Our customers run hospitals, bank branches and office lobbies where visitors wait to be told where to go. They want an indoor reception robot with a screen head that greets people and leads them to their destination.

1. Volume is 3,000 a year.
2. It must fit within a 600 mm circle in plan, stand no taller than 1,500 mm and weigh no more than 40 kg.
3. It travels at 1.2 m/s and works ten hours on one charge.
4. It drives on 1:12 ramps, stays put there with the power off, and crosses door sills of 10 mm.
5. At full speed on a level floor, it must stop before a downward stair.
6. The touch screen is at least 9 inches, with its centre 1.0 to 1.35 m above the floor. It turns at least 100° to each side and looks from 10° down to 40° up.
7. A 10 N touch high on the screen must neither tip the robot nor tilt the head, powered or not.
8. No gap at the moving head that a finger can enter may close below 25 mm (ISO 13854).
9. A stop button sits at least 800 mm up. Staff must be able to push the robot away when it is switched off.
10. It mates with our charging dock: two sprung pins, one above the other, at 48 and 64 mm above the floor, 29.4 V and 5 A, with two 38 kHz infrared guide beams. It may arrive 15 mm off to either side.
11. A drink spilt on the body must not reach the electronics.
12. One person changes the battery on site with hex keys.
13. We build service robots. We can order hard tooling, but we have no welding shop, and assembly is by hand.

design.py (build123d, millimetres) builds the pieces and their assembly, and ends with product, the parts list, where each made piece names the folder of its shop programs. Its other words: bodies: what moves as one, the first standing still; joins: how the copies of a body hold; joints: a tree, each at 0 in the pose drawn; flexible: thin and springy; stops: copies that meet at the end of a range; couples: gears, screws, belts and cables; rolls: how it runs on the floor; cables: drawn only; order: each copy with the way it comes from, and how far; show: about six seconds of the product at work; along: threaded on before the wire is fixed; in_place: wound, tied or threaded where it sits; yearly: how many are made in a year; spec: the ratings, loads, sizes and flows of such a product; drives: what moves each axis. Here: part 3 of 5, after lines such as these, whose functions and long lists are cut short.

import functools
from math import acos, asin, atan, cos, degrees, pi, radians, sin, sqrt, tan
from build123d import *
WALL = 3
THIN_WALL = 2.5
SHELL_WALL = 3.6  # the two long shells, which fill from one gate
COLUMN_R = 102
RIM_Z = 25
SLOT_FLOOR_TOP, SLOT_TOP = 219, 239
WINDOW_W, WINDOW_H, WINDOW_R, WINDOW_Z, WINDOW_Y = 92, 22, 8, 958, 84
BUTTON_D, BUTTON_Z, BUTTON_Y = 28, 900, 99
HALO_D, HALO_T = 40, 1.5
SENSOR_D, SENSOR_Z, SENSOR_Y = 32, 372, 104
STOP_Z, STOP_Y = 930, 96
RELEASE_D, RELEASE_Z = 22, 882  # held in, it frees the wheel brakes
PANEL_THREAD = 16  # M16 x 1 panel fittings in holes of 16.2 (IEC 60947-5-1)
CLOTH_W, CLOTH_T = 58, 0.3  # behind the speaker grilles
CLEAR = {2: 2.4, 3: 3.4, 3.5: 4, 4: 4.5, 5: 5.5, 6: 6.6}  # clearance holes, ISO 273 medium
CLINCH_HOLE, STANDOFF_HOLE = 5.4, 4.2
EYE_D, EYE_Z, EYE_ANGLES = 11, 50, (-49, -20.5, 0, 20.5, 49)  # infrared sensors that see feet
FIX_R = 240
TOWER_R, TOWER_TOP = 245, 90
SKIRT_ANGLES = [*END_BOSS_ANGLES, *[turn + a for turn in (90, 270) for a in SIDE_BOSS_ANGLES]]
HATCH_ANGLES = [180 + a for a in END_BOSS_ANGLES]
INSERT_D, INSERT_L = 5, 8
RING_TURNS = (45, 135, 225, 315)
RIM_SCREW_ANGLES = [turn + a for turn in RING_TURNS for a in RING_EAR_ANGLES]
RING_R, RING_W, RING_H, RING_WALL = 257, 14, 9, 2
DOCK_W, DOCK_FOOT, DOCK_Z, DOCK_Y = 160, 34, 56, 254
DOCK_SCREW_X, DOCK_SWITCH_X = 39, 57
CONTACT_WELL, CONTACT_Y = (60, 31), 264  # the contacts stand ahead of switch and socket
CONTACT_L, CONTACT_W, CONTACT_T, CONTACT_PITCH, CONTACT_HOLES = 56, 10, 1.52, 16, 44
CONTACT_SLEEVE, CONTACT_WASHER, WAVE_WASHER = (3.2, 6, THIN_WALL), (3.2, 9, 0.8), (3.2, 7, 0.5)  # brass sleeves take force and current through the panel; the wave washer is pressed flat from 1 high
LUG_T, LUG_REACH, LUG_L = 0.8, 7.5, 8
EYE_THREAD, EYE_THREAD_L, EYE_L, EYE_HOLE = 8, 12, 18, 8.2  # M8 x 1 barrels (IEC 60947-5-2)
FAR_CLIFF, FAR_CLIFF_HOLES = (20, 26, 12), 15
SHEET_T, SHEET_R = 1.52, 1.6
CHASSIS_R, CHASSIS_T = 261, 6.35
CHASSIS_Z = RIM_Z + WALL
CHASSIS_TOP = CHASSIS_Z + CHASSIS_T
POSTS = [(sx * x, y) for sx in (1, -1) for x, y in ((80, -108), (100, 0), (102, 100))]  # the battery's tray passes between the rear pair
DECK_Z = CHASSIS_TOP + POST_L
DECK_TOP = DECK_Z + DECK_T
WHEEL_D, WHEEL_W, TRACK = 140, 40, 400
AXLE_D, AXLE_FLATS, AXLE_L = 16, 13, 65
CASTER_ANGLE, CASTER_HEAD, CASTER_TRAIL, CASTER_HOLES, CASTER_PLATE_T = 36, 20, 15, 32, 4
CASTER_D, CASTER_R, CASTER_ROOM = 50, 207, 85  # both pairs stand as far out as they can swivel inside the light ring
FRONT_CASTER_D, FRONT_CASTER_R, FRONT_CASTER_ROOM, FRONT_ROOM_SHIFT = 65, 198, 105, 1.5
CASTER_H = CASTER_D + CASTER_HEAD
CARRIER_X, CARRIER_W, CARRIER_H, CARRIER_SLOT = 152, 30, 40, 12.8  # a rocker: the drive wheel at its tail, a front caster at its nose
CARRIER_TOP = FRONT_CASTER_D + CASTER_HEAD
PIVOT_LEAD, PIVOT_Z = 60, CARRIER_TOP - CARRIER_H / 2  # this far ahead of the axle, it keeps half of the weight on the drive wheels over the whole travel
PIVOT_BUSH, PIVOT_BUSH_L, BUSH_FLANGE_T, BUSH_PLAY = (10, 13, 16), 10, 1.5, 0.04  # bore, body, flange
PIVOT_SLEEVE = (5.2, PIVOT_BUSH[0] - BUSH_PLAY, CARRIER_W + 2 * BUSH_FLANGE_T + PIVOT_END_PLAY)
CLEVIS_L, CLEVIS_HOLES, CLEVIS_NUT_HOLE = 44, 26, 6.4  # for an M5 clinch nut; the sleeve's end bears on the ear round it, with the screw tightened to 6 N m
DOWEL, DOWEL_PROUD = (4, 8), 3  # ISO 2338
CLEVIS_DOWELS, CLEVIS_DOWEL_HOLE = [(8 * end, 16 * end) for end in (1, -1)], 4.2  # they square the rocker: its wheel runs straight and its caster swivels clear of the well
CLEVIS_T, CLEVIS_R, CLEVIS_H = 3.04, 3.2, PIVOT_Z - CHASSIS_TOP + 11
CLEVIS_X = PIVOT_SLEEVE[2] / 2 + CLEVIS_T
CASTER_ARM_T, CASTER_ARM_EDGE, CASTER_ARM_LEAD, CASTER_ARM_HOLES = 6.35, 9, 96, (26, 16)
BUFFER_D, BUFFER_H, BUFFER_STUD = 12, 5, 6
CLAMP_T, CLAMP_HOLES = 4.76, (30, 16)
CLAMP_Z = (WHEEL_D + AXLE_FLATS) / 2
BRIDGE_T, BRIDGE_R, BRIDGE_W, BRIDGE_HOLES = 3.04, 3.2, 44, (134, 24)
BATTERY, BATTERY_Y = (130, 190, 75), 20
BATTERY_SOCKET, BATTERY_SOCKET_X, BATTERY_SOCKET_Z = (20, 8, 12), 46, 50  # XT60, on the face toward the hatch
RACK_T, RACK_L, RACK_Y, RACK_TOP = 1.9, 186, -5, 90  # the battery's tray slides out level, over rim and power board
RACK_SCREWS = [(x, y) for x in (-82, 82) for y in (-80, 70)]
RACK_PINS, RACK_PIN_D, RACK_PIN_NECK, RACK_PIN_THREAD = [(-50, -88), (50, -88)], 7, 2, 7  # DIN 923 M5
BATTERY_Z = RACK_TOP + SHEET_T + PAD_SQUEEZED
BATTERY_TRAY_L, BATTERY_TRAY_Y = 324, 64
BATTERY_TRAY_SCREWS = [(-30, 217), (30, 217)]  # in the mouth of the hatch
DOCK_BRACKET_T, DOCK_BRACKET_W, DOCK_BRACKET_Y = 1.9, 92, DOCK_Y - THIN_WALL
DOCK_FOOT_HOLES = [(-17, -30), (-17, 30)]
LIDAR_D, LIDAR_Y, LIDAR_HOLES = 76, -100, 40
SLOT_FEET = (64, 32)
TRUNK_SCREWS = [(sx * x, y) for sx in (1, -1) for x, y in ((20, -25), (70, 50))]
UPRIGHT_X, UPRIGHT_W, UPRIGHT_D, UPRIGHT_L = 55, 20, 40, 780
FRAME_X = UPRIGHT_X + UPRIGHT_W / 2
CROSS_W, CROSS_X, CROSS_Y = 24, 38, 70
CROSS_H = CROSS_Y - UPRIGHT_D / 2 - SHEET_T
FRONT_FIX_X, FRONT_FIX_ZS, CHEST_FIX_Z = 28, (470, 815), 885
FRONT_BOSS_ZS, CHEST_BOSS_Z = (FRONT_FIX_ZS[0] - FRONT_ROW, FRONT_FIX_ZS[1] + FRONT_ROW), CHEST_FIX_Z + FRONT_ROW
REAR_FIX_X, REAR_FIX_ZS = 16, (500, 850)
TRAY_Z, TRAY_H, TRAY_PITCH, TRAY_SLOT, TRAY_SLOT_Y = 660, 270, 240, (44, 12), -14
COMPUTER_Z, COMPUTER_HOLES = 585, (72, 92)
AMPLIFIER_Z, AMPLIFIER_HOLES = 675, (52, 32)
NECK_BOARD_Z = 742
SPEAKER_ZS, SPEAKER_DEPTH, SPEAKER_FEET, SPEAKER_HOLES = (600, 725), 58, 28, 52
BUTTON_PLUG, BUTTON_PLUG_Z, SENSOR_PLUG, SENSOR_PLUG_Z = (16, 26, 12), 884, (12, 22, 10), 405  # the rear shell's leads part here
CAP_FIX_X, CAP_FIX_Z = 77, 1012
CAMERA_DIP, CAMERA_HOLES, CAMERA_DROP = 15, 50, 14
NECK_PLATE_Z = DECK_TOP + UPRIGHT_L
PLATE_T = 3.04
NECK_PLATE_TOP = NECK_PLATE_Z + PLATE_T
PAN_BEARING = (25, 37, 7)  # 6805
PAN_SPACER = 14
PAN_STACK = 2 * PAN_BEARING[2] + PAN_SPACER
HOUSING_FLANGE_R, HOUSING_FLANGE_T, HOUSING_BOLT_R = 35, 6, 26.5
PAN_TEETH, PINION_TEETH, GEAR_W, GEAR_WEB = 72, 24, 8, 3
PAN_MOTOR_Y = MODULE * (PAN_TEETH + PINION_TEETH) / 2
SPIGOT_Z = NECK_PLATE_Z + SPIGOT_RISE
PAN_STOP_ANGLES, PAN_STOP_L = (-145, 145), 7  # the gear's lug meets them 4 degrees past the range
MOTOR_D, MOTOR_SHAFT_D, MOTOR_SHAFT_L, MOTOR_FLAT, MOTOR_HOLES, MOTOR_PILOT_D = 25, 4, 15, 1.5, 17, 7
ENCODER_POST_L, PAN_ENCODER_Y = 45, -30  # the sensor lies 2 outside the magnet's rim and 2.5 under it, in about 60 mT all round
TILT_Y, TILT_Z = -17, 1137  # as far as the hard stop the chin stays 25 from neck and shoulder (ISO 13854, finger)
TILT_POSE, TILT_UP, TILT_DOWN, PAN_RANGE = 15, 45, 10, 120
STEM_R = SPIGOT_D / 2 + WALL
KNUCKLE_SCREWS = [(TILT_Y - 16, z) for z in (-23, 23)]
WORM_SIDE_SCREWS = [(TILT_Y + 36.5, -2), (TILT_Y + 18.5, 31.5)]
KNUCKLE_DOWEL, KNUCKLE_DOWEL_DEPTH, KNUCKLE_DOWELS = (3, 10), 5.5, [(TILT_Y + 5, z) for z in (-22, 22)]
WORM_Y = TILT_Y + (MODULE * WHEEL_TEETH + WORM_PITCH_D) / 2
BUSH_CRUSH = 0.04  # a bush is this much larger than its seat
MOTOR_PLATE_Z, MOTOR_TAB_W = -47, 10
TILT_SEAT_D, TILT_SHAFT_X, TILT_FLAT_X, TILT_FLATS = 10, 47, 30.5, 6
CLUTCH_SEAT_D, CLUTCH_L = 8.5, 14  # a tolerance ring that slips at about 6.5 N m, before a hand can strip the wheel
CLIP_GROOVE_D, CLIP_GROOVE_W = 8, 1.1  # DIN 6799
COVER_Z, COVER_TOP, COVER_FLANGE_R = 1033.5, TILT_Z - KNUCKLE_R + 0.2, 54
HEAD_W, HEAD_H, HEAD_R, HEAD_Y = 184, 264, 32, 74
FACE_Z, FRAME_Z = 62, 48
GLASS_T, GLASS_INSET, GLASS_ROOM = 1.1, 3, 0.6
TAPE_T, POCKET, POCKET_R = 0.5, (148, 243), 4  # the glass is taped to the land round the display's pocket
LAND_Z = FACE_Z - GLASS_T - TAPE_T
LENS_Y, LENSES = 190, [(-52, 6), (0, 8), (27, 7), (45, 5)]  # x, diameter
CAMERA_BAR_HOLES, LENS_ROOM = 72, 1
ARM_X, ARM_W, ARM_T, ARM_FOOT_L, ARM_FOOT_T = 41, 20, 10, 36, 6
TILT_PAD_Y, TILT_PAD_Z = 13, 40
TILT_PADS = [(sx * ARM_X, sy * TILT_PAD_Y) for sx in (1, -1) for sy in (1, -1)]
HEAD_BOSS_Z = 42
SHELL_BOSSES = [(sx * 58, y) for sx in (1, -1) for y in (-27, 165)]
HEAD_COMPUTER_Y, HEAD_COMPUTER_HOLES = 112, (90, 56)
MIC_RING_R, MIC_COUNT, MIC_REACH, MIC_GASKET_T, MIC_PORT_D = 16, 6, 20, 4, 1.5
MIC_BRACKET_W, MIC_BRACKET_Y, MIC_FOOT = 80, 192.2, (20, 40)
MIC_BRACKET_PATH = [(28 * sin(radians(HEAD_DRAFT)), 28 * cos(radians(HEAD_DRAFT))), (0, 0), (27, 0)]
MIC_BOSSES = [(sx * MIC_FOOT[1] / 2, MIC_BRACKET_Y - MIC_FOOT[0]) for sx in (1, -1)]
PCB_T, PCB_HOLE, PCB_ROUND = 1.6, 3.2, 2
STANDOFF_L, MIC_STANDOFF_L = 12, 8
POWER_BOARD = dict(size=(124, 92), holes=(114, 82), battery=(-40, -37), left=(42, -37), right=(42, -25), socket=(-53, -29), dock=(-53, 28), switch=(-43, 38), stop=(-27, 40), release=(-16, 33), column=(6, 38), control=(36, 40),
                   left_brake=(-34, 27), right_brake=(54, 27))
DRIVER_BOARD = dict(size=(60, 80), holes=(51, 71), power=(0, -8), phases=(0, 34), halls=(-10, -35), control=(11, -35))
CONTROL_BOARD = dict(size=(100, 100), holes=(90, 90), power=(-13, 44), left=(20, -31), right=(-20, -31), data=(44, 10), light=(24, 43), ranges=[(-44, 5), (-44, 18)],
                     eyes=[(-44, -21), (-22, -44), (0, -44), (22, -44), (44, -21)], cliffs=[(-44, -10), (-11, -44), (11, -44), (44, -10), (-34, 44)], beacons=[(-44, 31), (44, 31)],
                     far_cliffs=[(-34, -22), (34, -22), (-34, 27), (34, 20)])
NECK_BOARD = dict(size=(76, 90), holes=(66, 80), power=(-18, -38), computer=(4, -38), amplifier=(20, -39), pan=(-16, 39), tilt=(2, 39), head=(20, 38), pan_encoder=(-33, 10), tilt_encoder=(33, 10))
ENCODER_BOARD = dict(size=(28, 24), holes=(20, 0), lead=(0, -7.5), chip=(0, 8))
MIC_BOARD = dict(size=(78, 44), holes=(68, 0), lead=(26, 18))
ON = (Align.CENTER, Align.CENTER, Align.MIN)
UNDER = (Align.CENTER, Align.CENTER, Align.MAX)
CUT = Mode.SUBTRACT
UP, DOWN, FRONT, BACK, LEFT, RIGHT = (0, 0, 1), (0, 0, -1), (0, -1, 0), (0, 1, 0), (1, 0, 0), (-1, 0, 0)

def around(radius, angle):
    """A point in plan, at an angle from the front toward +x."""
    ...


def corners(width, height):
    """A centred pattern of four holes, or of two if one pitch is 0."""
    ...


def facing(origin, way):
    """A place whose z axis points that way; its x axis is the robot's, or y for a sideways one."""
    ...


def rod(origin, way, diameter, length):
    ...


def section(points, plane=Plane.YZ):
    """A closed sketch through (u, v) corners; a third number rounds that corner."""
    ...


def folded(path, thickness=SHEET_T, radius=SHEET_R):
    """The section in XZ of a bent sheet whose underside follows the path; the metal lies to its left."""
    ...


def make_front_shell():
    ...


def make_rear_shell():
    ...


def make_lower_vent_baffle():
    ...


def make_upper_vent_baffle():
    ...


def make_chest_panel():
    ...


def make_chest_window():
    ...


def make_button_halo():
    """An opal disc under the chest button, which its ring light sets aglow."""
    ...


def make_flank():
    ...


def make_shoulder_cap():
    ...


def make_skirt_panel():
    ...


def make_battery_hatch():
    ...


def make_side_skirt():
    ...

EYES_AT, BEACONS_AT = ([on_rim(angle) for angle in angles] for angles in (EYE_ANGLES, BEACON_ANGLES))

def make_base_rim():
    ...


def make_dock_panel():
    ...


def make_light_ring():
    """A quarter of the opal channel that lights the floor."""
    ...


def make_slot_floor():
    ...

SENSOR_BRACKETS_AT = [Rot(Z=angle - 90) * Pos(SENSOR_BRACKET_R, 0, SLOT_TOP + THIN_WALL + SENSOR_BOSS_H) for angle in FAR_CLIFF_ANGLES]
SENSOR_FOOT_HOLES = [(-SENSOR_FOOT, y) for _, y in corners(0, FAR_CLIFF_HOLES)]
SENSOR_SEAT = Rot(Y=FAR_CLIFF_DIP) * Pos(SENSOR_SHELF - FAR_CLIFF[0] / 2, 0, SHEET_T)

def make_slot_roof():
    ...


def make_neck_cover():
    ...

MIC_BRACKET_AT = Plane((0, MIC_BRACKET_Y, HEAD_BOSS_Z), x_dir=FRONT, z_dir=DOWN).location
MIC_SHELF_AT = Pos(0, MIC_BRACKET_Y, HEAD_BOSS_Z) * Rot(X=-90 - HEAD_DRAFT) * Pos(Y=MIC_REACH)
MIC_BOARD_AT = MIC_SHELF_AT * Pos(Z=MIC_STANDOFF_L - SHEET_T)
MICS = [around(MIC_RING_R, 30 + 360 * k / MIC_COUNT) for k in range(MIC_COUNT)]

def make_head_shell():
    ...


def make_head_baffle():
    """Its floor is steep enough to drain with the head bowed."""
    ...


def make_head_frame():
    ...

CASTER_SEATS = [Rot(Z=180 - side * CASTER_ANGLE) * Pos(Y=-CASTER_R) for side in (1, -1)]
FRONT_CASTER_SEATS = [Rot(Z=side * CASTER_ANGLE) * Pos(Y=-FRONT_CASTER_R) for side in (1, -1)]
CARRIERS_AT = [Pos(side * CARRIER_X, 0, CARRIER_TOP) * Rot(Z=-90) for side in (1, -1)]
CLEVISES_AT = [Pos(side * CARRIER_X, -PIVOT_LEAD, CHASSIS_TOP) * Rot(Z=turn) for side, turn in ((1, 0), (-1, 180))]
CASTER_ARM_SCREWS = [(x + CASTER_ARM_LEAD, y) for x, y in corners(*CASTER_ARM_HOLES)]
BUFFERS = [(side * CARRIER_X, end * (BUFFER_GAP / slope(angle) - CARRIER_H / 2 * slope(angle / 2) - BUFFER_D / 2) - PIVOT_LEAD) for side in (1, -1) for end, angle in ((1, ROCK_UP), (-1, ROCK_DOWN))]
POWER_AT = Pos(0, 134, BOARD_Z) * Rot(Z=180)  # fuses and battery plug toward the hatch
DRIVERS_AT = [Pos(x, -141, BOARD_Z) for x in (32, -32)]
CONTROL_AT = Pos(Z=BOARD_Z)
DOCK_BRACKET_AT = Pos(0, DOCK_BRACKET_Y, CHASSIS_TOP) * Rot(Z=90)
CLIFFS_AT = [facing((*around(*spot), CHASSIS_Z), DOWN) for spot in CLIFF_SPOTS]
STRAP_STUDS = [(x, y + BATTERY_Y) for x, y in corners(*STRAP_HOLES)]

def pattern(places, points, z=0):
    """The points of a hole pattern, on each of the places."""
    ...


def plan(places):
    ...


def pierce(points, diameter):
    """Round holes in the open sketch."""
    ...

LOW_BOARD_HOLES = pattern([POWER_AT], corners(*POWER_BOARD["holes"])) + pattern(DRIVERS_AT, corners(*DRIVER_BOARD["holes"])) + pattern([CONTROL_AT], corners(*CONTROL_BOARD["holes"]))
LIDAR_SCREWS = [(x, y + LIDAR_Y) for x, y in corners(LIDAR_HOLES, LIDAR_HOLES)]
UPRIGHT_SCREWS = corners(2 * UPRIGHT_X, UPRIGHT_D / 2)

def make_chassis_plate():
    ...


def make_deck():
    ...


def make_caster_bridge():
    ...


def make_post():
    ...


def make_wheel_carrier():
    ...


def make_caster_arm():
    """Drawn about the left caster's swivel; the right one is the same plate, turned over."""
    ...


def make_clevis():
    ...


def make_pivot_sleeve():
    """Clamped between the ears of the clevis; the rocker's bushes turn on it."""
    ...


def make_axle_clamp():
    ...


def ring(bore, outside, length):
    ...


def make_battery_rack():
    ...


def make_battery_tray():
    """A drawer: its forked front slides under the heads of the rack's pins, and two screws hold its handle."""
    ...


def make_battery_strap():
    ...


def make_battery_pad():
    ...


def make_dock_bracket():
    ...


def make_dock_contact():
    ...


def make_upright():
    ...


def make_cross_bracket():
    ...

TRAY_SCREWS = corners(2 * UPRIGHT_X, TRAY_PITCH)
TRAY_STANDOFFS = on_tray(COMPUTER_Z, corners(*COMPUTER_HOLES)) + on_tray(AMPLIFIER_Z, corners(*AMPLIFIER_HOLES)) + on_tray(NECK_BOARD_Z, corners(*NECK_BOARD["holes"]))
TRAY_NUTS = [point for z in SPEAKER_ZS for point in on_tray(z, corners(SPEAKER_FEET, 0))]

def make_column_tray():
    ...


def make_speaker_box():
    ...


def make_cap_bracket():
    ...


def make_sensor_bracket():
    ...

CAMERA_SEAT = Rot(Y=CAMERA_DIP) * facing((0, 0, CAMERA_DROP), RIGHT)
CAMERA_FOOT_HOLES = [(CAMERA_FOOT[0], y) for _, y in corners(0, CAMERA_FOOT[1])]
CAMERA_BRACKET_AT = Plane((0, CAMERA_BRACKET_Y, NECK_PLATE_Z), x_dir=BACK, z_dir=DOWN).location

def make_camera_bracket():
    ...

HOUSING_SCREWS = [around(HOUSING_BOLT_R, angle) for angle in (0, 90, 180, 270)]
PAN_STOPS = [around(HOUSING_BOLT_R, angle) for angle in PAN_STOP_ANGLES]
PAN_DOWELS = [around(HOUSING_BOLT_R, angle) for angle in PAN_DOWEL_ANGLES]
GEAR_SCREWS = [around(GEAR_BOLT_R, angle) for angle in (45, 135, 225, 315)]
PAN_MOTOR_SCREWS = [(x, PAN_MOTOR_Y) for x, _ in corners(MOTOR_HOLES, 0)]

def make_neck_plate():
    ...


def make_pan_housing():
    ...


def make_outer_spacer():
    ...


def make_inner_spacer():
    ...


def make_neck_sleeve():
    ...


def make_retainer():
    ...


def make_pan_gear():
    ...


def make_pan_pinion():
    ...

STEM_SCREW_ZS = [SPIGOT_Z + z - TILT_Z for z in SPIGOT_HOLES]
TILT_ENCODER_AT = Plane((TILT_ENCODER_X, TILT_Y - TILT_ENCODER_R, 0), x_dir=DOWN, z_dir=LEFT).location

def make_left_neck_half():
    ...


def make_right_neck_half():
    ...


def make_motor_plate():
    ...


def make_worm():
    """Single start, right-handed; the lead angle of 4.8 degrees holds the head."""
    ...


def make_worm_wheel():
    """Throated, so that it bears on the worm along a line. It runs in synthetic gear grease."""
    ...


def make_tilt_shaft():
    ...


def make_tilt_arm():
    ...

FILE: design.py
# ================================================================ Inside the head, and boards
def make_microphone_bracket():
    shelf = MIC_BRACKET_AT.inverse() * MIC_SHELF_AT
    with BuildPart() as bracket:
        extrude(folded(MIC_BRACKET_PATH), amount=MIC_BRACKET_W / 2, both=True)
        with Locations([(MIC_FOOT[0], y) for _, y in corners(0, MIC_FOOT[1])]):
            Hole(CLEAR[3] / 2)
        add([shelf * rod((x, y, 0), DOWN, STANDOFF_HOLE, SHEET_T) for x, y in corners(*MIC_BOARD["holes"])], mode=CUT)
    return bracket.part


def make_microphone_gasket():
    with BuildPart() as gasket:
        with BuildSketch():
            RectangleRounded(46, 42, 16)
            pierce(MICS, 7.5)
            pierce([(0, 0)], 17)
        extrude(amount=MIC_GASKET_T)
    return gasket.part


def make_glass_tape():
    """Foam with adhesive on both faces."""
    inset = GLASS_INSET + 0.3
    with BuildPart() as tape:
        with BuildSketch():
            RectangleRounded(HEAD_W - 2 * inset, HEAD_H - 2 * inset, HEAD_R - inset)
            RectangleRounded(POCKET[0] + 1.4, POCKET[1] + 1.4, POCKET_R + 0.7, mode=CUT)
        extrude(amount=TAPE_T)
    return tape.part


def bare_board(size, holes, **sockets):
    with BuildPart() as board:
        with BuildSketch():
            RectangleRounded(*size, PCB_ROUND)
            pierce(corners(*holes), PCB_HOLE)
        extrude(amount=PCB_T)
    return board.part


def make_power_board():
    return bare_board(**POWER_BOARD)


def make_wheel_driver():
    return bare_board(**DRIVER_BOARD)


def make_chassis_controller():
    return bare_board(**CONTROL_BOARD)


def make_neck_board():
    return bare_board(**NECK_BOARD)


def make_encoder_board():
    return bare_board(**ENCODER_BOARD)


def make_microphone_board():
    return bare_board(**MIC_BOARD)


# ================================================================ Bought parts
SCREW_HEADS = {"ISO4762": {2: (3.8, 2), 3: (5.5, 3), 4: (7, 4), 5: (8.5, 5), 6: (10, 6)}, "ISO7380": {3: (5.7, 1.65), 4: (7.6, 2.2), 5: (9.5, 2.75), 6: (10.5, 3.3)}, "TAPPING": {2.9: (5.5, 2.4), 3.5: (6.6, 2.9)}}


def make_screw(standard, size, length):
    across, high = SCREW_HEADS[standard][size]
    with BuildPart() as screw:
        Cylinder(across / 2, high, align=ON)
        fillet(screw.edges().sort_by(Axis.Z)[-1], high * (0.1 if standard == "ISO4762" else 0.55))
        with BuildSketch(Plane.XY.offset(high)):
            RegularPolygon(0.35 * size, 6)
        extrude(amount=-high / 2, mode=CUT)
        Cylinder(size / 2, length, align=UNDER)
    return screw.part


def make_pin(size, length):
    with BuildPart() as pin:
        Cylinder(size / 2, length, align=ON)
        chamfer(pin.edges().filter_by(GeomType.CIRCLE), size / 10)
    return pin.part


def make_stud(size, length):
    with BuildPart() as stud:
        Cylinder(size / 2, length, align=ON)
    return stud.part


def make_set_screw(size, length):
    with BuildPart() as screw:
        Cylinder(size / 2, length, align=UNDER)
        chamfer(screw.edges().filter_by(GeomType.CIRCLE), size / 10)
    return screw.part


def make_nut(size, flats, height):
    with BuildPart() as nut:
        with BuildSketch():
            RegularPolygon(flats / 2, 6, major_radius=False)
            Circle(size / 2, mode=CUT)
        extrude(amount=height)
    return nut.part


def make_lock_nut(size, flats, hexagon, height):
    with BuildPart() as nut:
        add(make_nut(size, flats, hexagon))
        add(ring(size, 0.9 * flats, height))
    return nut.part


def make_insert():
    with BuildPart() as insert:
        Cylinder(INSERT_D / 2, INSERT_L, align=UNDER)
        Hole(2)
    return insert.part


def make_e_clip():
    with BuildPart() as clip:
        add(ring(CLIP_GROOVE_D, 16, 1))
        Box(10, 7, 1, align=(Align.MIN, Align.CENTER, Align.MIN), mode=CUT)
    return clip.part


def make_tolerance_ring():
    """A slit band whose waves are squeezed between shaft and wheel."""
    with BuildPart() as band:
        add(Pos(Z=1.5) * ring(CLUTCH_SEAT_D, TILT_SEAT_D + 0.06, CLUTCH_L - 3))
        with PolarLocations(TILT_SEAT_D / 2, 12):
            Cylinder(0.5, CLUTCH_L, align=ON, mode=CUT)
        add(Pos(Z=0.1) * ring(CLUTCH_SEAT_D - 0.06, CLUTCH_SEAT_D + 0.4, CLUTCH_L - 0.2))
        Box(TILT_SEAT_D, 0.6, CLUTCH_L, align=(Align.MIN, Align.CENTER, Align.MIN), mode=CUT)
    return band.part


def make_grommet(length, width, wall):
    """For a round hole or a slot in a wall that lies on z = 0."""
    with BuildPart() as grommet:
        for grow, z, height, mode in ((0, 0, wall, Mode.ADD), (3, -1.5, 1.5, Mode.ADD), (3, wall, 1.5, Mode.ADD), (-3, -1.5, wall + 3, CUT)):
            with BuildSketch(Plane.XY.offset(z)):
                if length > width:
                    SlotOverall(length + grow, width + grow)
                else:
                    Circle((width + grow) / 2)
            extrude(amount=height, mode=mode)
    return grommet.part


def make_wire_saddle():
    with BuildPart() as saddle:
        Box(21, 10, 1.5, align=ON)
        with BuildSketch(Plane.XZ):
            with Locations((0, 8.5)):
                RectangleRounded(21, 17, 3)
                RectangleRounded(18, 14, 1.5, mode=CUT)
            with Locations((0, 16)):
                Rectangle(1, 3, mode=CUT)
        extrude(amount=2, both=True)
    return saddle.part


def make_clinch_nut(size, shank, across, height):
    with BuildPart() as nut:
        Cylinder(across / 2, height, align=ON)
        Cylinder(shank / 2, 0.9, align=UNDER)
        Hole(size / 2)
    return nut.part


def make_buffer():
    with BuildPart() as buffer:
        Cylinder(BUFFER_D / 2, BUFFER_H, align=ON)
        Cylinder(2, BUFFER_STUD, align=UNDER)
    return buffer.part


def make_ring_lug():
    """Its crimp barrel is bent up square, clear of the socket that drives the nut."""
    with BuildPart() as lug:
        add(ring(3.2, 7, LUG_T))
        with Locations((2, 0)):
            Box(LUG_REACH - 2, 3.6, LUG_T, align=(Align.MIN, Align.CENTER, Align.MIN))
        add(Pos(X=LUG_REACH) * ring(2.7, 4, LUG_L))
    return lug.part


def make_inline_plug(width, length, height):
    """A mated pair of housings with their latch, on an adhesive foot."""
    with BuildPart() as plug:
        Box(width, length / 2, height, align=(Align.CENTER, Align.MIN, Align.MIN))
        with Locations((0, 0, height / 2)):
            Box(width - 2, length, height - 2)
        extrude(section([(3, height - 1), (3, height + 1.5), (-9, height + 3), (-9, height + 1.5), (-3, height - 1)]), amount=2, both=True)
    return plug.part


def make_rack_pin():
    neck, top = RACK_PIN_NECK, RACK_PIN_NECK + 2.7
    with BuildPart() as pin:
        revolve(section([(0, -RACK_PIN_THREAD), (2.5, -RACK_PIN_THREAD), (2.5, 0), (RACK_PIN_D / 2, 0), (RACK_PIN_D / 2, neck), (5.5, neck), (5.5, top), (0, top)]), Axis.Z)
        with Locations((0, 0, top)):
            Box(12, 1.2, 2.6, mode=CUT)
    return pin.part


def make_hex_spacer():
    with BuildPart() as spacer:
        with BuildSketch():
            RegularPolygon(2.5, 6, major_radius=False)
        extrude(amount=ENCODER_POST_L)
        Cylinder(1.5, 5, align=UNDER)
        add(rod((0, 0, ENCODER_POST_L), DOWN, 3, 7), mode=CUT)
    return spacer.part


def make_hub_stator():
    with BuildPart() as stator:
        with BuildSketch():
            Circle(50)
            with PolarLocations(43, 27):
                Rectangle(16, 2.5, mode=CUT)
        extrude(amount=11, both=True)
        add(rod((0, 0, -AXLE_L), UP, AXLE_D, AXLE_L + 17))
        add(rod((0, 0, -WHEEL_W / 2 - 0.6), DOWN, 60, 2.5))  # back plate of the brake in the hub
        with Locations([(0, side * (AXLE_FLATS / 2 + 2), -AXLE_L) for side in (1, -1)]):
            Box(AXLE_D, 4, CARRIER_W + 3.2, align=ON, mode=CUT)
    return stator.part


def make_hub_rotor():
    radius, half, bore = WHEEL_D / 2, WHEEL_W / 2, AXLE_D / 2 + 0.03
    with BuildPart() as rotor:
        revolve(section([(bore, -half), (18, -half), (22, 3 - half), (54, 3 - half), (56, -half), (radius, -half, 10), (radius, half, 10), (56, half), (54, half - 3), (22, half - 3), (18, half), (0, half),
                         (0, 17.2), (bore, 17.2), (bore, 11.05), (16, 11.05), (16, 14), (50.5, 14), (50.5, -14), (16, -14), (16, -11.05), (bore, -11.05)]), Axis.Z)
    return rotor.part


def make_caster_plate(diameter):
    seat = CASTER_HEAD - CASTER_PLATE_T
    with BuildPart() as plate:
        with BuildSketch(Plane.XY.offset(diameter + seat)):
            RectangleRounded(44, 44, 5)
            pierce(corners(CASTER_HOLES, CASTER_HOLES), CLEAR[5])
        extrude(amount=CASTER_PLATE_T)
        revolve(section([(radius, diameter + z) for radius, z in ((0, 5), (8, 5), (8, 7), (5, 7), (5, 12), (16, 12), (16, seat), (0, seat))]), Axis.Z)
    return plate.part


def make_caster_fork(diameter):
    axle, crown = diameter / 2, diameter + 8
    with BuildPart() as fork:
        extrude(section([(-8, crown), (8, crown), (CASTER_TRAIL + 11, axle - 1, 6), (CASTER_TRAIL - 5, axle - 12, 6)], Plane.YZ.offset(11)), amount=2, dir=LEFT)
        mirror(about=Plane.YZ)
        add(Pos(Z=crown - 0.95) * ring(10.08, 32, 4.92))
        add(rod((-13, CASTER_TRAIL, axle), LEFT, 6, 26))
    return fork.part


def make_caster_wheel(diameter):
    half = [(3.04, 10.9), (7, 10.9), (8, 8), (diameter / 2 - 8, 8), (diameter / 2 - 7, 10), (diameter / 2, 10, 4)]
    with BuildPart() as wheel:
        revolve(section(half + [(p[0], -p[1], *p[2:]) for p in half[::-1]]), Axis.Z)
    return wheel.part


def make_battery():
    with BuildPart() as pack:
        Box(*BATTERY, align=ON)
        fillet(pack.edges(), 3)
        with Locations((BATTERY_SOCKET_X, (BATTERY[1] + BATTERY_SOCKET[1]) / 2, BATTERY_SOCKET_Z)):
            Box(*BATTERY_SOCKET)
    return pack.part


def make_lidar():
    with BuildPart() as lidar:
        revolve(section([(0, 0), (LIDAR_D / 2, 0), (LIDAR_D / 2, 21), (34, 22), (33, 41, 3), (0, 41)]), Axis.Z)
        add([rod((x, y, 0), UP, 3, 7) for x, y in corners(LIDAR_HOLES, LIDAR_HOLES)], mode=CUT)
        add([rod((x, -29, 32), FRONT, 9, 8) for x in (-11, 11)], mode=CUT)
    return lidar.part


def make_light_strip():
    with BuildPart() as strip:
        add(ring(2 * RING_R - 6, 2 * RING_R + 6, 1))
        with PolarLocations(RING_R, 72):
            Box(3.5, 3.5, 1.4, align=UNDER)
    return strip.part


def make_panel_fitting(profile, body):
    """A button or sensor with an M16 x 1 barrel behind the panel."""
    with BuildPart() as fitting:
        revolve(section([*profile, (PANEL_THREAD / 2, 0), (PANEL_THREAD / 2, -14), (7, -14), (7, -body), (0, -body)]), Axis.Z)
    return fitting.part

def make_infrared_eye():
    with BuildPart() as eye:
        revolve(section([(0, 1), (3, 1), (3.5, 1.5), (EYE_D / 2, 1.5, 0.8), (EYE_D / 2, 0), (EYE_THREAD / 2, 0), (EYE_THREAD / 2, -EYE_THREAD_L), (3.3, -EYE_THREAD_L), (3.3, -EYE_L), (0, -EYE_L)]), Axis.Z)
    return eye.part


def make_far_cliff_sensor():
    length, _, height = FAR_CLIFF
    with BuildPart() as sensor:
        Box(*FAR_CLIFF, align=ON)
        fillet(sensor.edges().filter_by(Axis.X), 1.5)
        add([rod((length / 2, y, height / 2), RIGHT, 7, 1) for _, y in corners(0, 11)], mode=CUT)
        add([rod((x, y, 0), UP, 3, 6) for x, y in corners(0, FAR_CLIFF_HOLES)], mode=CUT)
    return sensor.part


def make_rocker_switch():
    with BuildPart() as switch:
        Box(21, 15, 2, align=ON)
        Box(19, 12.7, 11, align=UNDER)
        Box(7.8, 4.8, 17.1, align=UNDER)
        extrude(section([(-8.3, 2), (8.3, 2), (8.3, 3), (-8.3, 5)], Plane.XZ), amount=5, both=True)
    return switch.part


def make_charge_socket():
    with BuildPart() as socket:
        revolve(section([(0, -13), (3.25, -13), (3.25, -8), (4, -8), (4, 0), (5, 0), (5, 2), (2.8, 2), (2.8, -7), (0, -7)]), Axis.Z)
    return socket.part


def make_module(size, holes, sink, fan=0):
    """A bought board with its sockets and finned heat sink, and a fan on top if it has one."""
    with BuildPart() as module:
        add(bare_board(size, holes))
        Box(holes[0] - 12, size[1], 8, align=ON)
        Box(*sink, align=ON)
        with Locations((0, 0, 10)):
            with GridLocations(5, 0, int(sink[0] / 5) - 1, 1):
                Box(3, sink[1], sink[2], align=ON, mode=CUT)
        if fan:
            with BuildSketch(Plane.XY.offset(sink[2])):
                RectangleRounded(fan, fan, 4)
                Circle(fan / 2 - 2, mode=CUT)
                Circle(fan / 5)
                with PolarLocations(fan / 3, 7):
                    Rectangle(fan / 3, 4, rotation=25)
            extrude(amount=10)
    return module.part


def make_grille_cloth():
    """Stuck to the inside of the rear shell, and bent to it."""
    radius = COLUMN_R - SHELL_WALL
    with BuildPart() as cloth:
        add(Pos(Z=-CLOTH_W / 2) * ring(2 * (radius - CLOTH_T), 2 * radius, CLOTH_W))
        Box(CLOTH_W, COLUMN_R, CLOTH_W + 2, align=(Align.CENTER, Align.MAX, Align.CENTER), mode=Mode.INTERSECT)
    return cloth.part


def make_speaker():
    with BuildPart() as speaker:
        with BuildSketch():
            RectangleRounded(64, 64, 6)
            pierce(corners(SPEAKER_HOLES, SPEAKER_HOLES), CLEAR[3.5])
        extrude(amount=2)
        revolve(section([(0, 0), (25, 0), (15, -14), (19, -14), (19, -28), (0, -28)]), Axis.Z)
        revolve(section([(0, 2), (24, 2), (8, -8), (0, -4)]), Axis.Z, mode=CUT)
    return speaker.part


def make_depth_camera():
    with BuildPart() as camera:
        with BuildSketch():
            RectangleRounded(80, 20, 3)
        extrude(amount=20)
        add([rod((x, 0, 19), UP, 9, 1) for x in (-26, 0, 26)], mode=CUT)
        add([rod((x, y, 0), UP, 3, 6) for x, y in corners(CAMERA_HOLES, 0)], mode=CUT)
    return camera.part


def make_slab(width, height, thickness):
    with BuildPart() as slab:
        Box(width, height, thickness, align=ON)
    return slab.part


def make_gearmotor(length):
    with BuildPart() as motor:
        revolve(section([(0, -length), (12, -length), (12, -24), (MOTOR_D / 2, -24), (MOTOR_D / 2, 0), (MOTOR_PILOT_D / 2, 0), (MOTOR_PILOT_D / 2, 2.5), (2.02, 2.5), (2.02, -6), (4.1, -6), (4.1, -9), (0, -9)]), Axis.Z)
        add([rod((x, y, 0), DOWN, 3, 6) for x, y in corners(MOTOR_HOLES, 0)], mode=CUT)
    return motor.part


def make_gearmotor_shaft():
    radius = MOTOR_SHAFT_D / 2 - 0.01
    with BuildPart() as shaft:
        revolve(section([(0, -8.95), (4, -8.95), (4, -6.05), (radius, -6.05), (radius, MOTOR_SHAFT_L), (0, MOTOR_SHAFT_L)]), Axis.Z)
        with Locations((MOTOR_FLAT + 1, 0, 4)):
            Box(2, 4, MOTOR_SHAFT_L, align=ON, mode=CUT)
    return shaft.part


def make_flanged_bush(bore, body, flange, length):
    with BuildPart() as bush:
        Cylinder(flange / 2, BUSH_FLANGE_T, align=ON)
        Cylinder(body / 2, length, align=ON)
        Hole(bore / 2)
    return bush.part


def make_face_glass():
    with BuildPart() as glass:
        with BuildSketch():
            RectangleRounded(HEAD_W - 2 * GLASS_INSET, HEAD_H - 2 * GLASS_INSET, HEAD_R - GLASS_INSET)
            for x, diameter in LENSES:
                pierce([(x, LENS_Y - HEAD_Y)], diameter + 2 * LENS_ROOM)
        extrude(amount=-GLASS_T)
    return glass.part


def make_camera_bar():
    with BuildPart() as bar:
        Box(114, 9, 8, align=ON)
        for x, diameter in LENSES:
            add(rod((x, 0, 8), UP, diameter, 3.3))
            add(rod((x, 0, 10.8), UP, diameter / 2, 1), mode=CUT)
        add([rod((x, y, 0), UP, 2, 5) for x, y in corners(CAMERA_BAR_HOLES, 0)], mode=CUT)
    return bar.part


# ================================================================ Places
HERE, OVER = Location(), Rot(X=180)
SIDES = [Rot(Z=0), Rot(Z=180)]  # the robot's left, at +x, and its right
HANDS = ("left", "right")
FLANKS = [Rot(Z=90), Rot(Z=-90)]
REAR = Rot(Z=180)
PIVOTS_AT = [place * facing((0, 0, PIVOT_Z - CHASSIS_TOP), LEFT) for place in CLEVISES_AT]  # z points at the wheel
CASTER_ARMS_AT = [FRONT_CASTER_SEATS[0] * Pos(Z=CARRIER_TOP), FRONT_CASTER_SEATS[1] * Pos(Z=CARRIER_TOP + CASTER_ARM_T) * Rot(Y=180)]
CLAMPS_AT = [Pos(Z=CLAMP_Z - CARRIER_TOP) * place for place in CARRIERS_AT]
WHEELS_AT = [side * facing((TRACK / 2, 0, WHEEL_D / 2), LEFT) for side in SIDES]
FRONT_CASTER_AXLES, CASTER_AXLES = ([(x, y + CASTER_TRAIL, diameter / 2) for x, y in plan(seats)] for seats, diameter in ((FRONT_CASTER_SEATS, FRONT_CASTER_D), (CASTER_SEATS, CASTER_D)))
DOCK_AT = REAR * facing((0, -DOCK_Y, DOCK_Z), FRONT)
CONTACTS_AT = DOCK_AT * Pos(Z=CONTACT_Y - DOCK_Y)
TERMINALS_AT = [place * OVER for place in pattern([CONTACTS_AT], corners(CONTACT_HOLES, CONTACT_PITCH))]  # z points inward from the contact's back
LUG_SEATS = [place * Pos(Z=CONTACT_SLEEVE[2] + CONTACT_WASHER[2]) for place in TERMINALS_AT]
LUGS_AT = [place * Rot(Z=turn) for place, turn in zip(LUG_SEATS, (0, 0, 180))]  # minus, plus and the chassis bond
WAVE_WASHERS_AT = [place * Pos(Z=LUG_T) for place in LUGS_AT] + LUG_SEATS[len(LUGS_AT) :]
FAR_CLIFFS_AT = [place * SENSOR_SEAT for place in SENSOR_BRACKETS_AT]
BUTTON_PLUG_AT, SENSOR_PLUG_AT = (facing((x, UPRIGHT_D / 2, z), BACK) * Rot(Z=180) for x, z in ((UPRIGHT_X, BUTTON_PLUG_Z), (-UPRIGHT_X, SENSOR_PLUG_Z)))
FRONT_CROSSES = [facing((0, -UPRIGHT_D / 2, z), FRONT) for z in (*FRONT_FIX_ZS, CHEST_FIX_Z)]
REAR_CROSSES = [REAR * facing((0, -UPRIGHT_D / 2, z), FRONT) for z in REAR_FIX_ZS]
CAP_BRACKETS_AT = [side * Pos(-FRAME_X, 0, CAP_FIX_Z) for side in SIDES]
TRAY_AT = facing((0, UPRIGHT_D / 2 + SHEET_T, TRAY_Z), FRONT)
COMPUTER_AT, AMPLIFIER_AT, NECK_BOARD_AT = (TRAY_AT * Pos(0, z - TRAY_Z, STANDOFF_L) for z in (COMPUTER_Z, AMPLIFIER_Z, NECK_BOARD_Z))
SPEAKERS_AT = [facing((0, UPRIGHT_D / 2 + SHEET_T, z), BACK) * Rot(Z=turn) for z, turn in zip(SPEAKER_ZS, (180, 0))]
CAMERA_AT = CAMERA_BRACKET_AT * CAMERA_SEAT
SENSORS_AT = [side * facing((0, -SENSOR_Y, SENSOR_Z), FRONT) for side in (HERE, REAR)]
BUTTON_AT = facing((0, -BUTTON_Y, BUTTON_Z), FRONT)
HALO_AT = BUTTON_AT * Pos(Z=-HALO_T)
STOP_AT = REAR * facing((0, -STOP_Y, STOP_Z), FRONT)
RELEASE_AT = REAR * facing((0, -STOP_Y, RELEASE_Z), FRONT)
ANTENNAS_AT = [Rot(Z=turn) * Pos(0, -118, SLOT_TOP + THIN_WALL) for turn in (-90, -54, 90)]
PAN_AT = Pos(Z=NECK_PLATE_Z)
PAN_BEARINGS_AT = [PAN_AT * Pos(Z=-z) for z in (PAN_STACK, PAN_BEARING[2])]
PAN_MOTOR_AT = PAN_AT * Pos(Y=PAN_MOTOR_Y)
PINION_TURN = Rot(Z=180 / PINION_TEETH)
PINION_AT = Pos(0, PAN_MOTOR_Y, SPIGOT_Z - GEAR_W) * PINION_TURN
PAN_ENCODER_AT = PAN_AT * Pos(0, PAN_ENCODER_Y, -HOUSING_FLANGE_T - ENCODER_POST_L - PCB_T)
NECK_AT = Pos(Z=TILT_Z)
WORM_AT = NECK_AT * Pos(Y=WORM_Y)
TILT_MOTOR_AT = WORM_AT * Pos(Z=MOTOR_PLATE_Z)
HEAD_AT = Pos(0, TILT_Y, TILT_Z) * Rot(X=90 - TILT_POSE)
SHAFT_AT = HEAD_AT * Plane((0, 0, 0), x_dir=UP, z_dir=LEFT).location
SHAFT_ENDS = [SHAFT_AT, SHAFT_AT * OVER]
HEAD_COMPUTER_AT = HEAD_AT * Pos(0, HEAD_COMPUTER_Y, HEAD_BOSS_Z) * Rot(Y=180)
ROCKER_LANE, BUTTON_LANE_Y = -PIVOT_LEAD - CLEVIS_L / 2 - 5, 50  # sensor leads pass under the rockers here, and the buttons' leads rise there
SADDLES_AT = {  # in the column they keep the leads out of the driver's way to the front covers' screws
    "Chassis plate-1": [Pos(side * x, y, CHASSIS_TOP) * Rot(Z=turn) for side in (1, -1) for x, y, turn in ((106, -72, 0), (118, 84, 0), (178, ROCKER_LANE, 90))],
    **{f"Cross bracket-{k}": [place * Pos(Z=CROSS_H) * OVER] for k, place in enumerate(FRONT_CROSSES[:2], 1)},
    "Cross bracket-4": [facing((CROSS_X + SHEET_T, BUTTON_LANE_Y, REAR_FIX_ZS[0] + 7), LEFT)],
    "Cross bracket-5": [facing((CROSS_X + SHEET_T, BUTTON_LANE_Y, REAR_FIX_ZS[1] + 7), LEFT), REAR_CROSSES[1] * Pos(Z=CROSS_H) * OVER],
    "Head frame-1": pattern([HEAD_AT * Pos(0, 86, FRAME_Z) * OVER], corners(130, 0)),
}


def turned_over(places):
    return [place * OVER for place in places]


def board_screws(places, holes):
    return pattern(places, corners(*holes), PCB_T)


# Each fastener, with its places by what it holds. Screws without a lock nut carry a locking patch, listed plain
FASTENERS = {
    "Cap screw M2x6": {"camera bar": turned_over(pattern([HEAD_AT * Pos(Y=LENS_Y)], corners(CAMERA_BAR_HOLES, 0), FRAME_Z))},
    "Cap screw M3x8": {
        "pan gear": turned_over(pattern([HERE], GEAR_SCREWS, SPIGOT_Z - GEAR_WEB)),
        "tilt motor": pattern([TILT_MOTOR_AT], corners(MOTOR_HOLES, 0), PLATE_T),
        "head shell": turned_over(pattern([HEAD_AT], SHELL_BOSSES, HEAD_BOSS_Z - THIN_WALL))},
    "Cap screw M4x8": {
        "bridges": pattern(CASTER_SEATS, corners(*BRIDGE_HOLES), CHASSIS_TOP + BRIDGE_T),
        "rack": pattern([HERE], RACK_SCREWS, CHASSIS_TOP + RACK_T),
        "battery tray": pattern([HERE], BATTERY_TRAY_SCREWS, RACK_TOP + SHEET_T)},
    "Cap screw M4x12": {
        "head frame": turned_over(pattern([HEAD_AT], TILT_PADS, TILT_PAD_Z - ARM_FOOT_T)),
        "shaft ends": turned_over(pattern([HEAD_AT], corners(2 * ARM_X, 0), -TILT_FLATS / 2))},
    "Cap screw M4x16": {"pan stops": pattern([HERE], PAN_STOPS, NECK_PLATE_TOP + PAN_STOP_L)},
    "Cap screw M5x14": {"casters": pattern(CASTER_SEATS, corners(CASTER_HOLES, CASTER_HOLES), CASTER_H + BRIDGE_T)},
    "Cap screw M5x16": {
        **{f"{side} arm": pattern([place], CASTER_ARM_SCREWS, CASTER_ARM_T) for side, place in zip(HANDS, CARRIERS_AT)},
        "left axle": pattern(CLAMPS_AT[:1], corners(*CLAMP_HOLES), CLAMP_T),
        "right axle": pattern(CLAMPS_AT[1:], corners(*CLAMP_HOLES), CLAMP_T),
        "upright feet": turned_over(pattern([HERE], UPRIGHT_SCREWS, DECK_Z)),
        "neck plate": pattern([HERE], UPRIGHT_SCREWS, NECK_PLATE_TOP + SHEET_T)},
    "Cap screw M5x20": {f"{side} caster": pattern([place], corners(CASTER_HOLES, CASTER_HOLES), CARRIER_TOP + CASTER_ARM_T) for side, place in zip(HANDS, FRONT_CASTER_SEATS)},
    "Cap screw M5x45": {"pivots": turned_over(pattern(PIVOTS_AT, [(0, 0)], -CLEVIS_X))},
    "Cap screw M6x16": {"deck": pattern([HERE], POSTS, DECK_TOP)},
    "Button screw M3x5": {"camera bracket": pattern([CAMERA_BRACKET_AT], CAMERA_FOOT_HOLES, SHEET_T)},
    "Button screw M3x6": {
        "low boards": [place * Pos(Z=PCB_T) for place in LOW_BOARD_HOLES],
        "tray boards": pattern([TRAY_AT], TRAY_STANDOFFS, STANDOFF_L + PCB_T),
        "depth camera": turned_over(pattern([CAMERA_AT], corners(CAMERA_HOLES, 0), -SHEET_T)),
        "far cliff sensors": turned_over(pattern(FAR_CLIFFS_AT, corners(0, FAR_CLIFF_HOLES), -SHEET_T)),
        "pan encoder": turned_over(pattern([PAN_ENCODER_AT], corners(*ENCODER_BOARD["holes"]))),
        "head computer": board_screws([HEAD_COMPUTER_AT], HEAD_COMPUTER_HOLES),
        "microphone board": board_screws([HEAD_AT * MIC_BOARD_AT], MIC_BOARD["holes"]),
        "microphone bracket": turned_over(pattern([HEAD_AT], MIC_BOSSES, HEAD_BOSS_Z - SHEET_T))},
    "Button screw M3x8": {"pan motor": pattern([HERE], PAN_MOTOR_SCREWS, NECK_PLATE_TOP)},
    "Button screw M3x10": {"lidar": turned_over(pattern([HERE], LIDAR_SCREWS, DECK_Z))},
    "Button screw M3x12": {"contacts": pattern([CONTACTS_AT], corners(CONTACT_HOLES, CONTACT_PITCH), CONTACT_T)},
    "Button screw M4x8": {
        "dock bracket": pattern([DOCK_BRACKET_AT], DOCK_FOOT_HOLES, DOCK_BRACKET_T),
        "cross brackets": pattern(FRONT_CROSSES + REAR_CROSSES, corners(2 * UPRIGHT_X, 0), SHEET_T),
        "column tray": pattern([TRAY_AT * OVER], TRAY_SCREWS),
        "dock panel": pattern([DOCK_AT], corners(2 * DOCK_SCREW_X, 0)),
        "slot floor": pattern([HERE], corners(*SLOT_FEET), DECK_TOP + THIN_WALL),
        "speaker boxes": pattern(SPEAKERS_AT, corners(SPEAKER_FEET, 0), THIN_WALL),
        "rear shell": pattern(REAR_CROSSES, corners(2 * REAR_FIX_X, 0), CROSS_H + SHEET_T + THIN_WALL),
        "pan housing": pattern([HERE], HOUSING_SCREWS, NECK_PLATE_TOP),
        "stem": [facing((side * (STEM_R - 0.5), 0, TILT_Z + z), (side, 0, 0)) for side in (1, -1) for z in STEM_SCREW_ZS]},
    "Button screw M4x10": {
        "rim": turned_over(pattern([HERE], [around(FIX_R, angle) for angle in RIM_SCREW_ANGLES], RIM_Z - RING_WALL)),
        "hatch": pattern([HERE], [around(TOWER_R, angle) for angle in HATCH_ANGLES], TOWER_TOP + THIN_WALL)},
    "Button screw M6x10": {"clevises": pattern(CLEVISES_AT, corners(0, CLEVIS_HOLES), CLEVIS_T)},
    "Button screw M6x16": {"post feet": turned_over(pattern([HERE], POSTS, CHASSIS_Z))},
    "Tapping screw 2.9x9.5": {
        "tilt encoder": board_screws([NECK_AT * TILT_ENCODER_AT], ENCODER_BOARD["holes"]),
        "sensor brackets": pattern(SENSOR_BRACKETS_AT, SENSOR_FOOT_HOLES, SHEET_T)},
    "Tapping screw 2.9x13": {"worm side": [facing((WALL, y, TILT_Z + z), LEFT) for y, z in WORM_SIDE_SCREWS]},
    "Tapping screw 3.5x13": {
        "skirts": turned_over(pattern([HERE], [around(TOWER_R, angle) for angle in SKIRT_ANGLES], TOWER_TOP - THIN_WALL)),
        "slot roof": pattern([HERE], TRUNK_SCREWS, SLOT_FLOOR_TOP + THIN_WALL),
        "speakers": pattern(SPEAKERS_AT, corners(SPEAKER_HOLES, SPEAKER_HOLES), SPEAKER_DEPTH + 2),
        "front covers": [facing((x, SHEET_T - CROSS_Y, z), BACK) for z in (*FRONT_BOSS_ZS, CHEST_BOSS_Z) for x in (-FRONT_FIX_X, FRONT_FIX_X)],
        "shoulder cap": turned_over(pattern([HERE], corners(2 * CAP_FIX_X, 0), CAP_FIX_Z - SHEET_T)),
        "knuckle": [facing((WALL, y, TILT_Z + z), LEFT) for y, z in KNUCKLE_SCREWS]},
    "Standoff M3x12": {
        "chassis standoffs": [place * Pos(Z=-STANDOFF_L) for place in LOW_BOARD_HOLES],
        "tray standoffs": pattern([TRAY_AT], TRAY_STANDOFFS)},
    "Standoff M3x8": {"microphone standoffs": pattern([HEAD_AT * MIC_SHELF_AT], corners(*MIC_BOARD["holes"]), -SHEET_T)},
    "Clinch nut M4": {
        "dock nuts": turned_over(pattern([DOCK_AT], corners(2 * DOCK_SCREW_X, 0), -THIN_WALL - DOCK_BRACKET_T)),
        "battery tray nuts": turned_over(pattern([HERE], BATTERY_TRAY_SCREWS, RACK_TOP - DOCK_BRACKET_T)),
        "tray nuts": pattern([TRAY_AT], TRAY_NUTS, SHEET_T),
        "lower rear nuts": turned_over(pattern(REAR_CROSSES[:1], corners(2 * REAR_FIX_X, 0), CROSS_H)),
        "upper rear nuts": turned_over(pattern(REAR_CROSSES[1:], corners(2 * REAR_FIX_X, 0), CROSS_H))},
    "Clinch nut M5": {f"{side} pivot nut": [place * Pos(Z=CLEVIS_X)] for side, place in zip(HANDS, PIVOTS_AT)},
    "Stud M4x10": {"strap studs": pattern([HERE], STRAP_STUDS, RACK_TOP)},
    "Rack pin": {"rack pins": pattern([HERE], RACK_PINS, RACK_TOP)},
    "Dowel 4x8": {
        "pan dowels": pattern([PAN_AT], PAN_DOWELS, DOWEL_PROUD - DOWEL[1]),
        "clevis dowels": pattern(CLEVISES_AT, CLEVIS_DOWELS, DOWEL_PROUD - DOWEL[1])},
    "Dowel 3x10": {"knuckle dowels": [facing((-KNUCKLE_DOWEL[1] / 2, y, TILT_Z + z), LEFT) for y, z in KNUCKLE_DOWELS]},
    "Insert M4x8": {"inserts": pattern([HERE], [around(TOWER_R, angle) for angle in HATCH_ANGLES], TOWER_TOP)},
    "Lock nut M5": {
        "caster nuts": turned_over(pattern(CASTER_SEATS, corners(CASTER_HOLES, CASTER_HOLES), CASTER_H - CASTER_PLATE_T)),
        **{f"{side} caster nuts": turned_over(pattern([place], corners(CASTER_HOLES, CASTER_HOLES), CARRIER_TOP - CASTER_PLATE_T)) for side, place in zip(HANDS, FRONT_CASTER_SEATS)}},
    "Nut M5": {"rack pin nuts": turned_over(pattern([HERE], RACK_PINS, RACK_TOP - RACK_T))},
    "Lock nut M4": {"strap nuts": pattern([HERE], STRAP_STUDS, RACK_TOP + 2 * SHEET_T)},
    "Lock nut M3": {"contact nuts": pattern(WAVE_WASHERS_AT, [(0, 0)], WAVE_WASHER[2])},
    "Panel nut M16": {"panel nuts": turned_over(pattern([*SENSORS_AT, HALO_AT, STOP_AT, RELEASE_AT], [(0, 0)], -THIN_WALL))},
    "Sensor nut M8": {
        "cliff nuts": turned_over(pattern(CLIFFS_AT, [(0, 0)], -CHASSIS_T)),
        "rim nuts": turned_over(pattern(EYES_AT + BEACONS_AT, [(0, 0)], -WALL - 0.2))},
}


def placed(name, part):
    return [place * part for places in FASTENERS[name].values() for place in places]


def each(places, part):
    return [place * part for place in places]


if __name__ == "__main__":
    motor_shaft = make_gearmotor_shaft()
    pivot_bush = make_flanged_bush(PIVOT_BUSH[0], PIVOT_BUSH[1] + BUSH_CRUSH, PIVOT_BUSH[2], PIVOT_BUSH_L)
    assembly = Compound(children=[
        HERE * make_base_rim(),  # Base rim-1
        *each([Rot(Z=turn) for turn in RING_TURNS], make_light_ring()),  # Light ring
        HERE * make_skirt_panel(),  # Skirt panel-1
        REAR * make_battery_hatch(),  # Battery hatch-1
        *each(FLANKS, make_side_skirt()),  # Side skirt
        REAR * make_dock_panel(),  # Dock panel-1
        HERE * make_slot_floor(),  # Slot floor-1
        HERE * make_slot_roof(),  # Slot roof-1
        HERE * make_front_shell(),  # Front shell-1
        REAR * make_rear_shell(),  # Rear shell-1
        REAR * make_lower_vent_baffle(),  # Lower vent baffle-1
        REAR * make_upper_vent_baffle(),  # Upper vent baffle-1
        *each(FLANKS, make_flank()),  # Flank
        HERE * make_chest_panel(),  # Chest panel-1
        facing((0, -WINDOW_Y, WINDOW_Z), FRONT) * make_chest_window(),  # Chest window-1
        HALO_AT * make_button_halo(),  # Button halo-1
        HERE * make_shoulder_cap(),  # Shoulder cap-1
        Pos(Z=COVER_Z) * make_neck_cover(),  # Neck cover-1
        HEAD_AT * make_head_frame(),  # Head frame-1
        HEAD_AT * make_head_shell(),  # Head shell-1
        HEAD_AT * make_head_baffle(),  # Head baffle-1
        HEAD_AT * Pos(0, HEAD_Y, LAND_Z) * make_glass_tape(),  # Glass tape-1
        Pos(Z=CHASSIS_Z) * make_chassis_plate(),  # Chassis plate-1
        Pos(Z=DECK_Z) * make_deck(),  # Deck-1
        *each(pattern([HERE], POSTS, CHASSIS_TOP), make_post()),  # Post
        *each(pattern(CASTER_SEATS, [(0, 0)], CHASSIS_TOP), make_caster_bridge()),  # Caster bridge
        *each(CLEVISES_AT, make_clevis()),  # Clevis
        *each(pattern(PIVOTS_AT, [(0, 0)], -PIVOT_SLEEVE[2] / 2), make_pivot_sleeve()),  # Pivot sleeve
        *each(CARRIERS_AT, make_wheel_carrier()),  # Wheel carrier
        *each(CLAMPS_AT, make_axle_clamp()),  # Axle clamp
        *each(CASTER_ARMS_AT, make_caster_arm()),  # Caster arm
        Pos(0, RACK_Y, CHASSIS_TOP) * make_battery_rack(),  # Battery rack-1
        Pos(0, BATTERY_TRAY_Y, RACK_TOP) * make_battery_tray(),  # Battery tray-1
        Pos(0, BATTERY_Y, RACK_TOP + SHEET_T) * make_battery_pad(),  # Battery pad-1
        Pos(0, BATTERY_Y, RACK_TOP + SHEET_T) * Rot(Z=90) * make_battery_strap(),  # Battery strap-1
        DOCK_BRACKET_AT * make_dock_bracket(),  # Dock bracket-1
        *each(pattern([CONTACTS_AT], corners(0, CONTACT_PITCH)), make_dock_contact()),  # Dock contact
        *each(pattern([HERE], corners(2 * UPRIGHT_X, 0), DECK_TOP), make_upright()),  # Upright
        *each(FRONT_CROSSES + REAR_CROSSES, make_cross_bracket()),  # Cross bracket
        TRAY_AT * make_column_tray(),  # Column tray-1
        *each(SPEAKERS_AT, make_speaker_box()),  # Speaker box
        *each(CAP_BRACKETS_AT, make_cap_bracket()),  # Cap bracket
        CAMERA_BRACKET_AT * make_camera_bracket(),  # Camera bracket-1
        *each(SENSOR_BRACKETS_AT, make_sensor_bracket()),  # Sensor bracket
        PAN_AT * make_neck_plate(),  # Neck plate-1
        PAN_AT * make_pan_housing(),  # Pan housing-1
        PAN_BEARINGS_AT[1] * Pos(Z=-PAN_SPACER) * make_outer_spacer(),  # Outer spacer-1
        PAN_BEARINGS_AT[1] * Pos(Z=-PAN_SPACER) * make_inner_spacer(),  # Inner spacer-1
        PAN_AT * make_neck_sleeve(),  # Neck sleeve-1
        PAN_BEARINGS_AT[0] * make_retainer(),  # Retainer-1
        Pos(Z=SPIGOT_Z) * make_pan_gear(),  # Pan gear-1
        PINION_AT * make_pan_pinion(),  # Pan pinion-1
        NECK_AT * make_left_neck_half(),  # Left neck half-1
        NECK_AT * make_right_neck_half(),  # Right neck half-1
        NECK_AT * Pos(Z=MOTOR_PLATE_Z) * make_motor_plate(),  # Motor plate-1
        WORM_AT * make_worm(),  # Worm-1
        SHAFT_AT * make_worm_wheel(),  # Worm wheel-1
        SHAFT_AT * make_tilt_shaft(),  # Tilt shaft-1
        *each(pattern([HEAD_AT], corners(2 * ARM_X, 0)), make_tilt_arm()),  # Tilt arm
        HEAD_AT * MIC_BRACKET_AT * make_microphone_bracket(),  # Microphone bracket-1
        HEAD_AT * MIC_BOARD_AT * Pos(Z=PCB_T) * make_microphone_gasket(),  # Microphone gasket-1
        POWER_AT * make_power_board(),  # Power board-1
        *each(DRIVERS_AT, make_wheel_driver()),  # Wheel driver
        CONTROL_AT * make_chassis_controller(),  # Chassis controller-1
        NECK_BOARD_AT * make_neck_board(),  # Neck board-1
        *each([PAN_ENCODER_AT, NECK_AT * TILT_ENCODER_AT], make_encoder_board()),  # Encoder board
        HEAD_AT * MIC_BOARD_AT * make_microphone_board(),  # Microphone board-1
        *each(WHEELS_AT, make_hub_stator()),  # Hub motor stator
        *each(WHEELS_AT, make_hub_rotor()),  # Hub motor wheel

        *each(FRONT_CASTER_SEATS, make_caster_plate(FRONT_CASTER_D)),  # Front caster plate
        *each(pattern([HERE], plan(FRONT_CASTER_SEATS)), make_caster_fork(FRONT_CASTER_D)),  # Front caster fork
        *each([facing(axle, LEFT) for axle in FRONT_CASTER_AXLES], make_caster_wheel(FRONT_CASTER_D)),  # Front caster wheel
        *each(CASTER_SEATS, make_caster_plate(CASTER_D)),  # Caster plate
        *each(pattern([HERE], plan(CASTER_SEATS)), make_caster_fork(CASTER_D)),  # Caster fork
        *each([facing(axle, LEFT) for axle in CASTER_AXLES], make_caster_wheel(CASTER_D)),  # Caster wheel
        *each([place * end * Pos(Z=-CARRIER_W / 2 - BUSH_FLANGE_T) for place in PIVOTS_AT for end in (HERE, OVER)], pivot_bush),  # Pivot bush
        *each(pattern([HERE], BUFFERS, CHASSIS_TOP), make_buffer()),  # Rocker buffer
        Pos(0, BATTERY_Y, BATTERY_Z) * make_battery(),  # Battery-1
        Pos(0, LIDAR_Y, DECK_TOP) * make_lidar(),  # Lidar-1
        Pos(Z=RIM_Z - 1) * make_light_strip(),  # Light strip-1
        DOCK_AT * Pos(X=-DOCK_SWITCH_X) * make_rocker_switch(),  # Power switch-1
        DOCK_AT * Pos(X=DOCK_SWITCH_X) * make_charge_socket(),  # Charge socket-1
        DOCK_AT * Pos(DOCK_SWITCH_X, 0, -THIN_WALL) * OVER * make_nut(8, 13, 4),  # Socket nut-1
        *each(TERMINALS_AT, ring(*CONTACT_SLEEVE)),  # Contact sleeve
        *each(pattern(TERMINALS_AT, [(0, 0)], CONTACT_SLEEVE[2]), ring(*CONTACT_WASHER)),  # Contact washer
        *each(LUGS_AT, make_ring_lug()),  # Ring lug
        *each(WAVE_WASHERS_AT, ring(*WAVE_WASHER)),  # Wave washer
        *each(SENSORS_AT, make_panel_fitting([(0, 3.5), (7, 3.5), (8, 4.5), (SENSOR_D / 2, 4.5, 1), (SENSOR_D / 2, 0)], 26)),  # Range sensor
        *each(EYES_AT, make_infrared_eye()),  # Foot sensor
        *each(CLIFFS_AT, make_infrared_eye()),  # Cliff sensor
        *each(FAR_CLIFFS_AT, make_far_cliff_sensor()),  # Far cliff sensor
        *each(BEACONS_AT, make_infrared_eye()),  # Dock receiver
        BUTTON_AT * make_panel_fitting([(0, 3.2), (5, 3.2), (5, 2.4), (7, 2.4), (7, 3.2), (BUTTON_D / 2, 3.2, 1), (BUTTON_D / 2, 0)], 22),  # Chest button-1
        STOP_AT * make_panel_fitting([(0, 19), (15, 18, 3), (15, 10), (8, 8), (8, 3), (12, 3), (12, 0)], 28),  # Stop button-1
        RELEASE_AT * make_panel_fitting([(0, 4.5), (7, 4.5, 1), (7, 3), (RELEASE_D / 2, 3, 1), (RELEASE_D / 2, 0)], 22),  # Release button-1
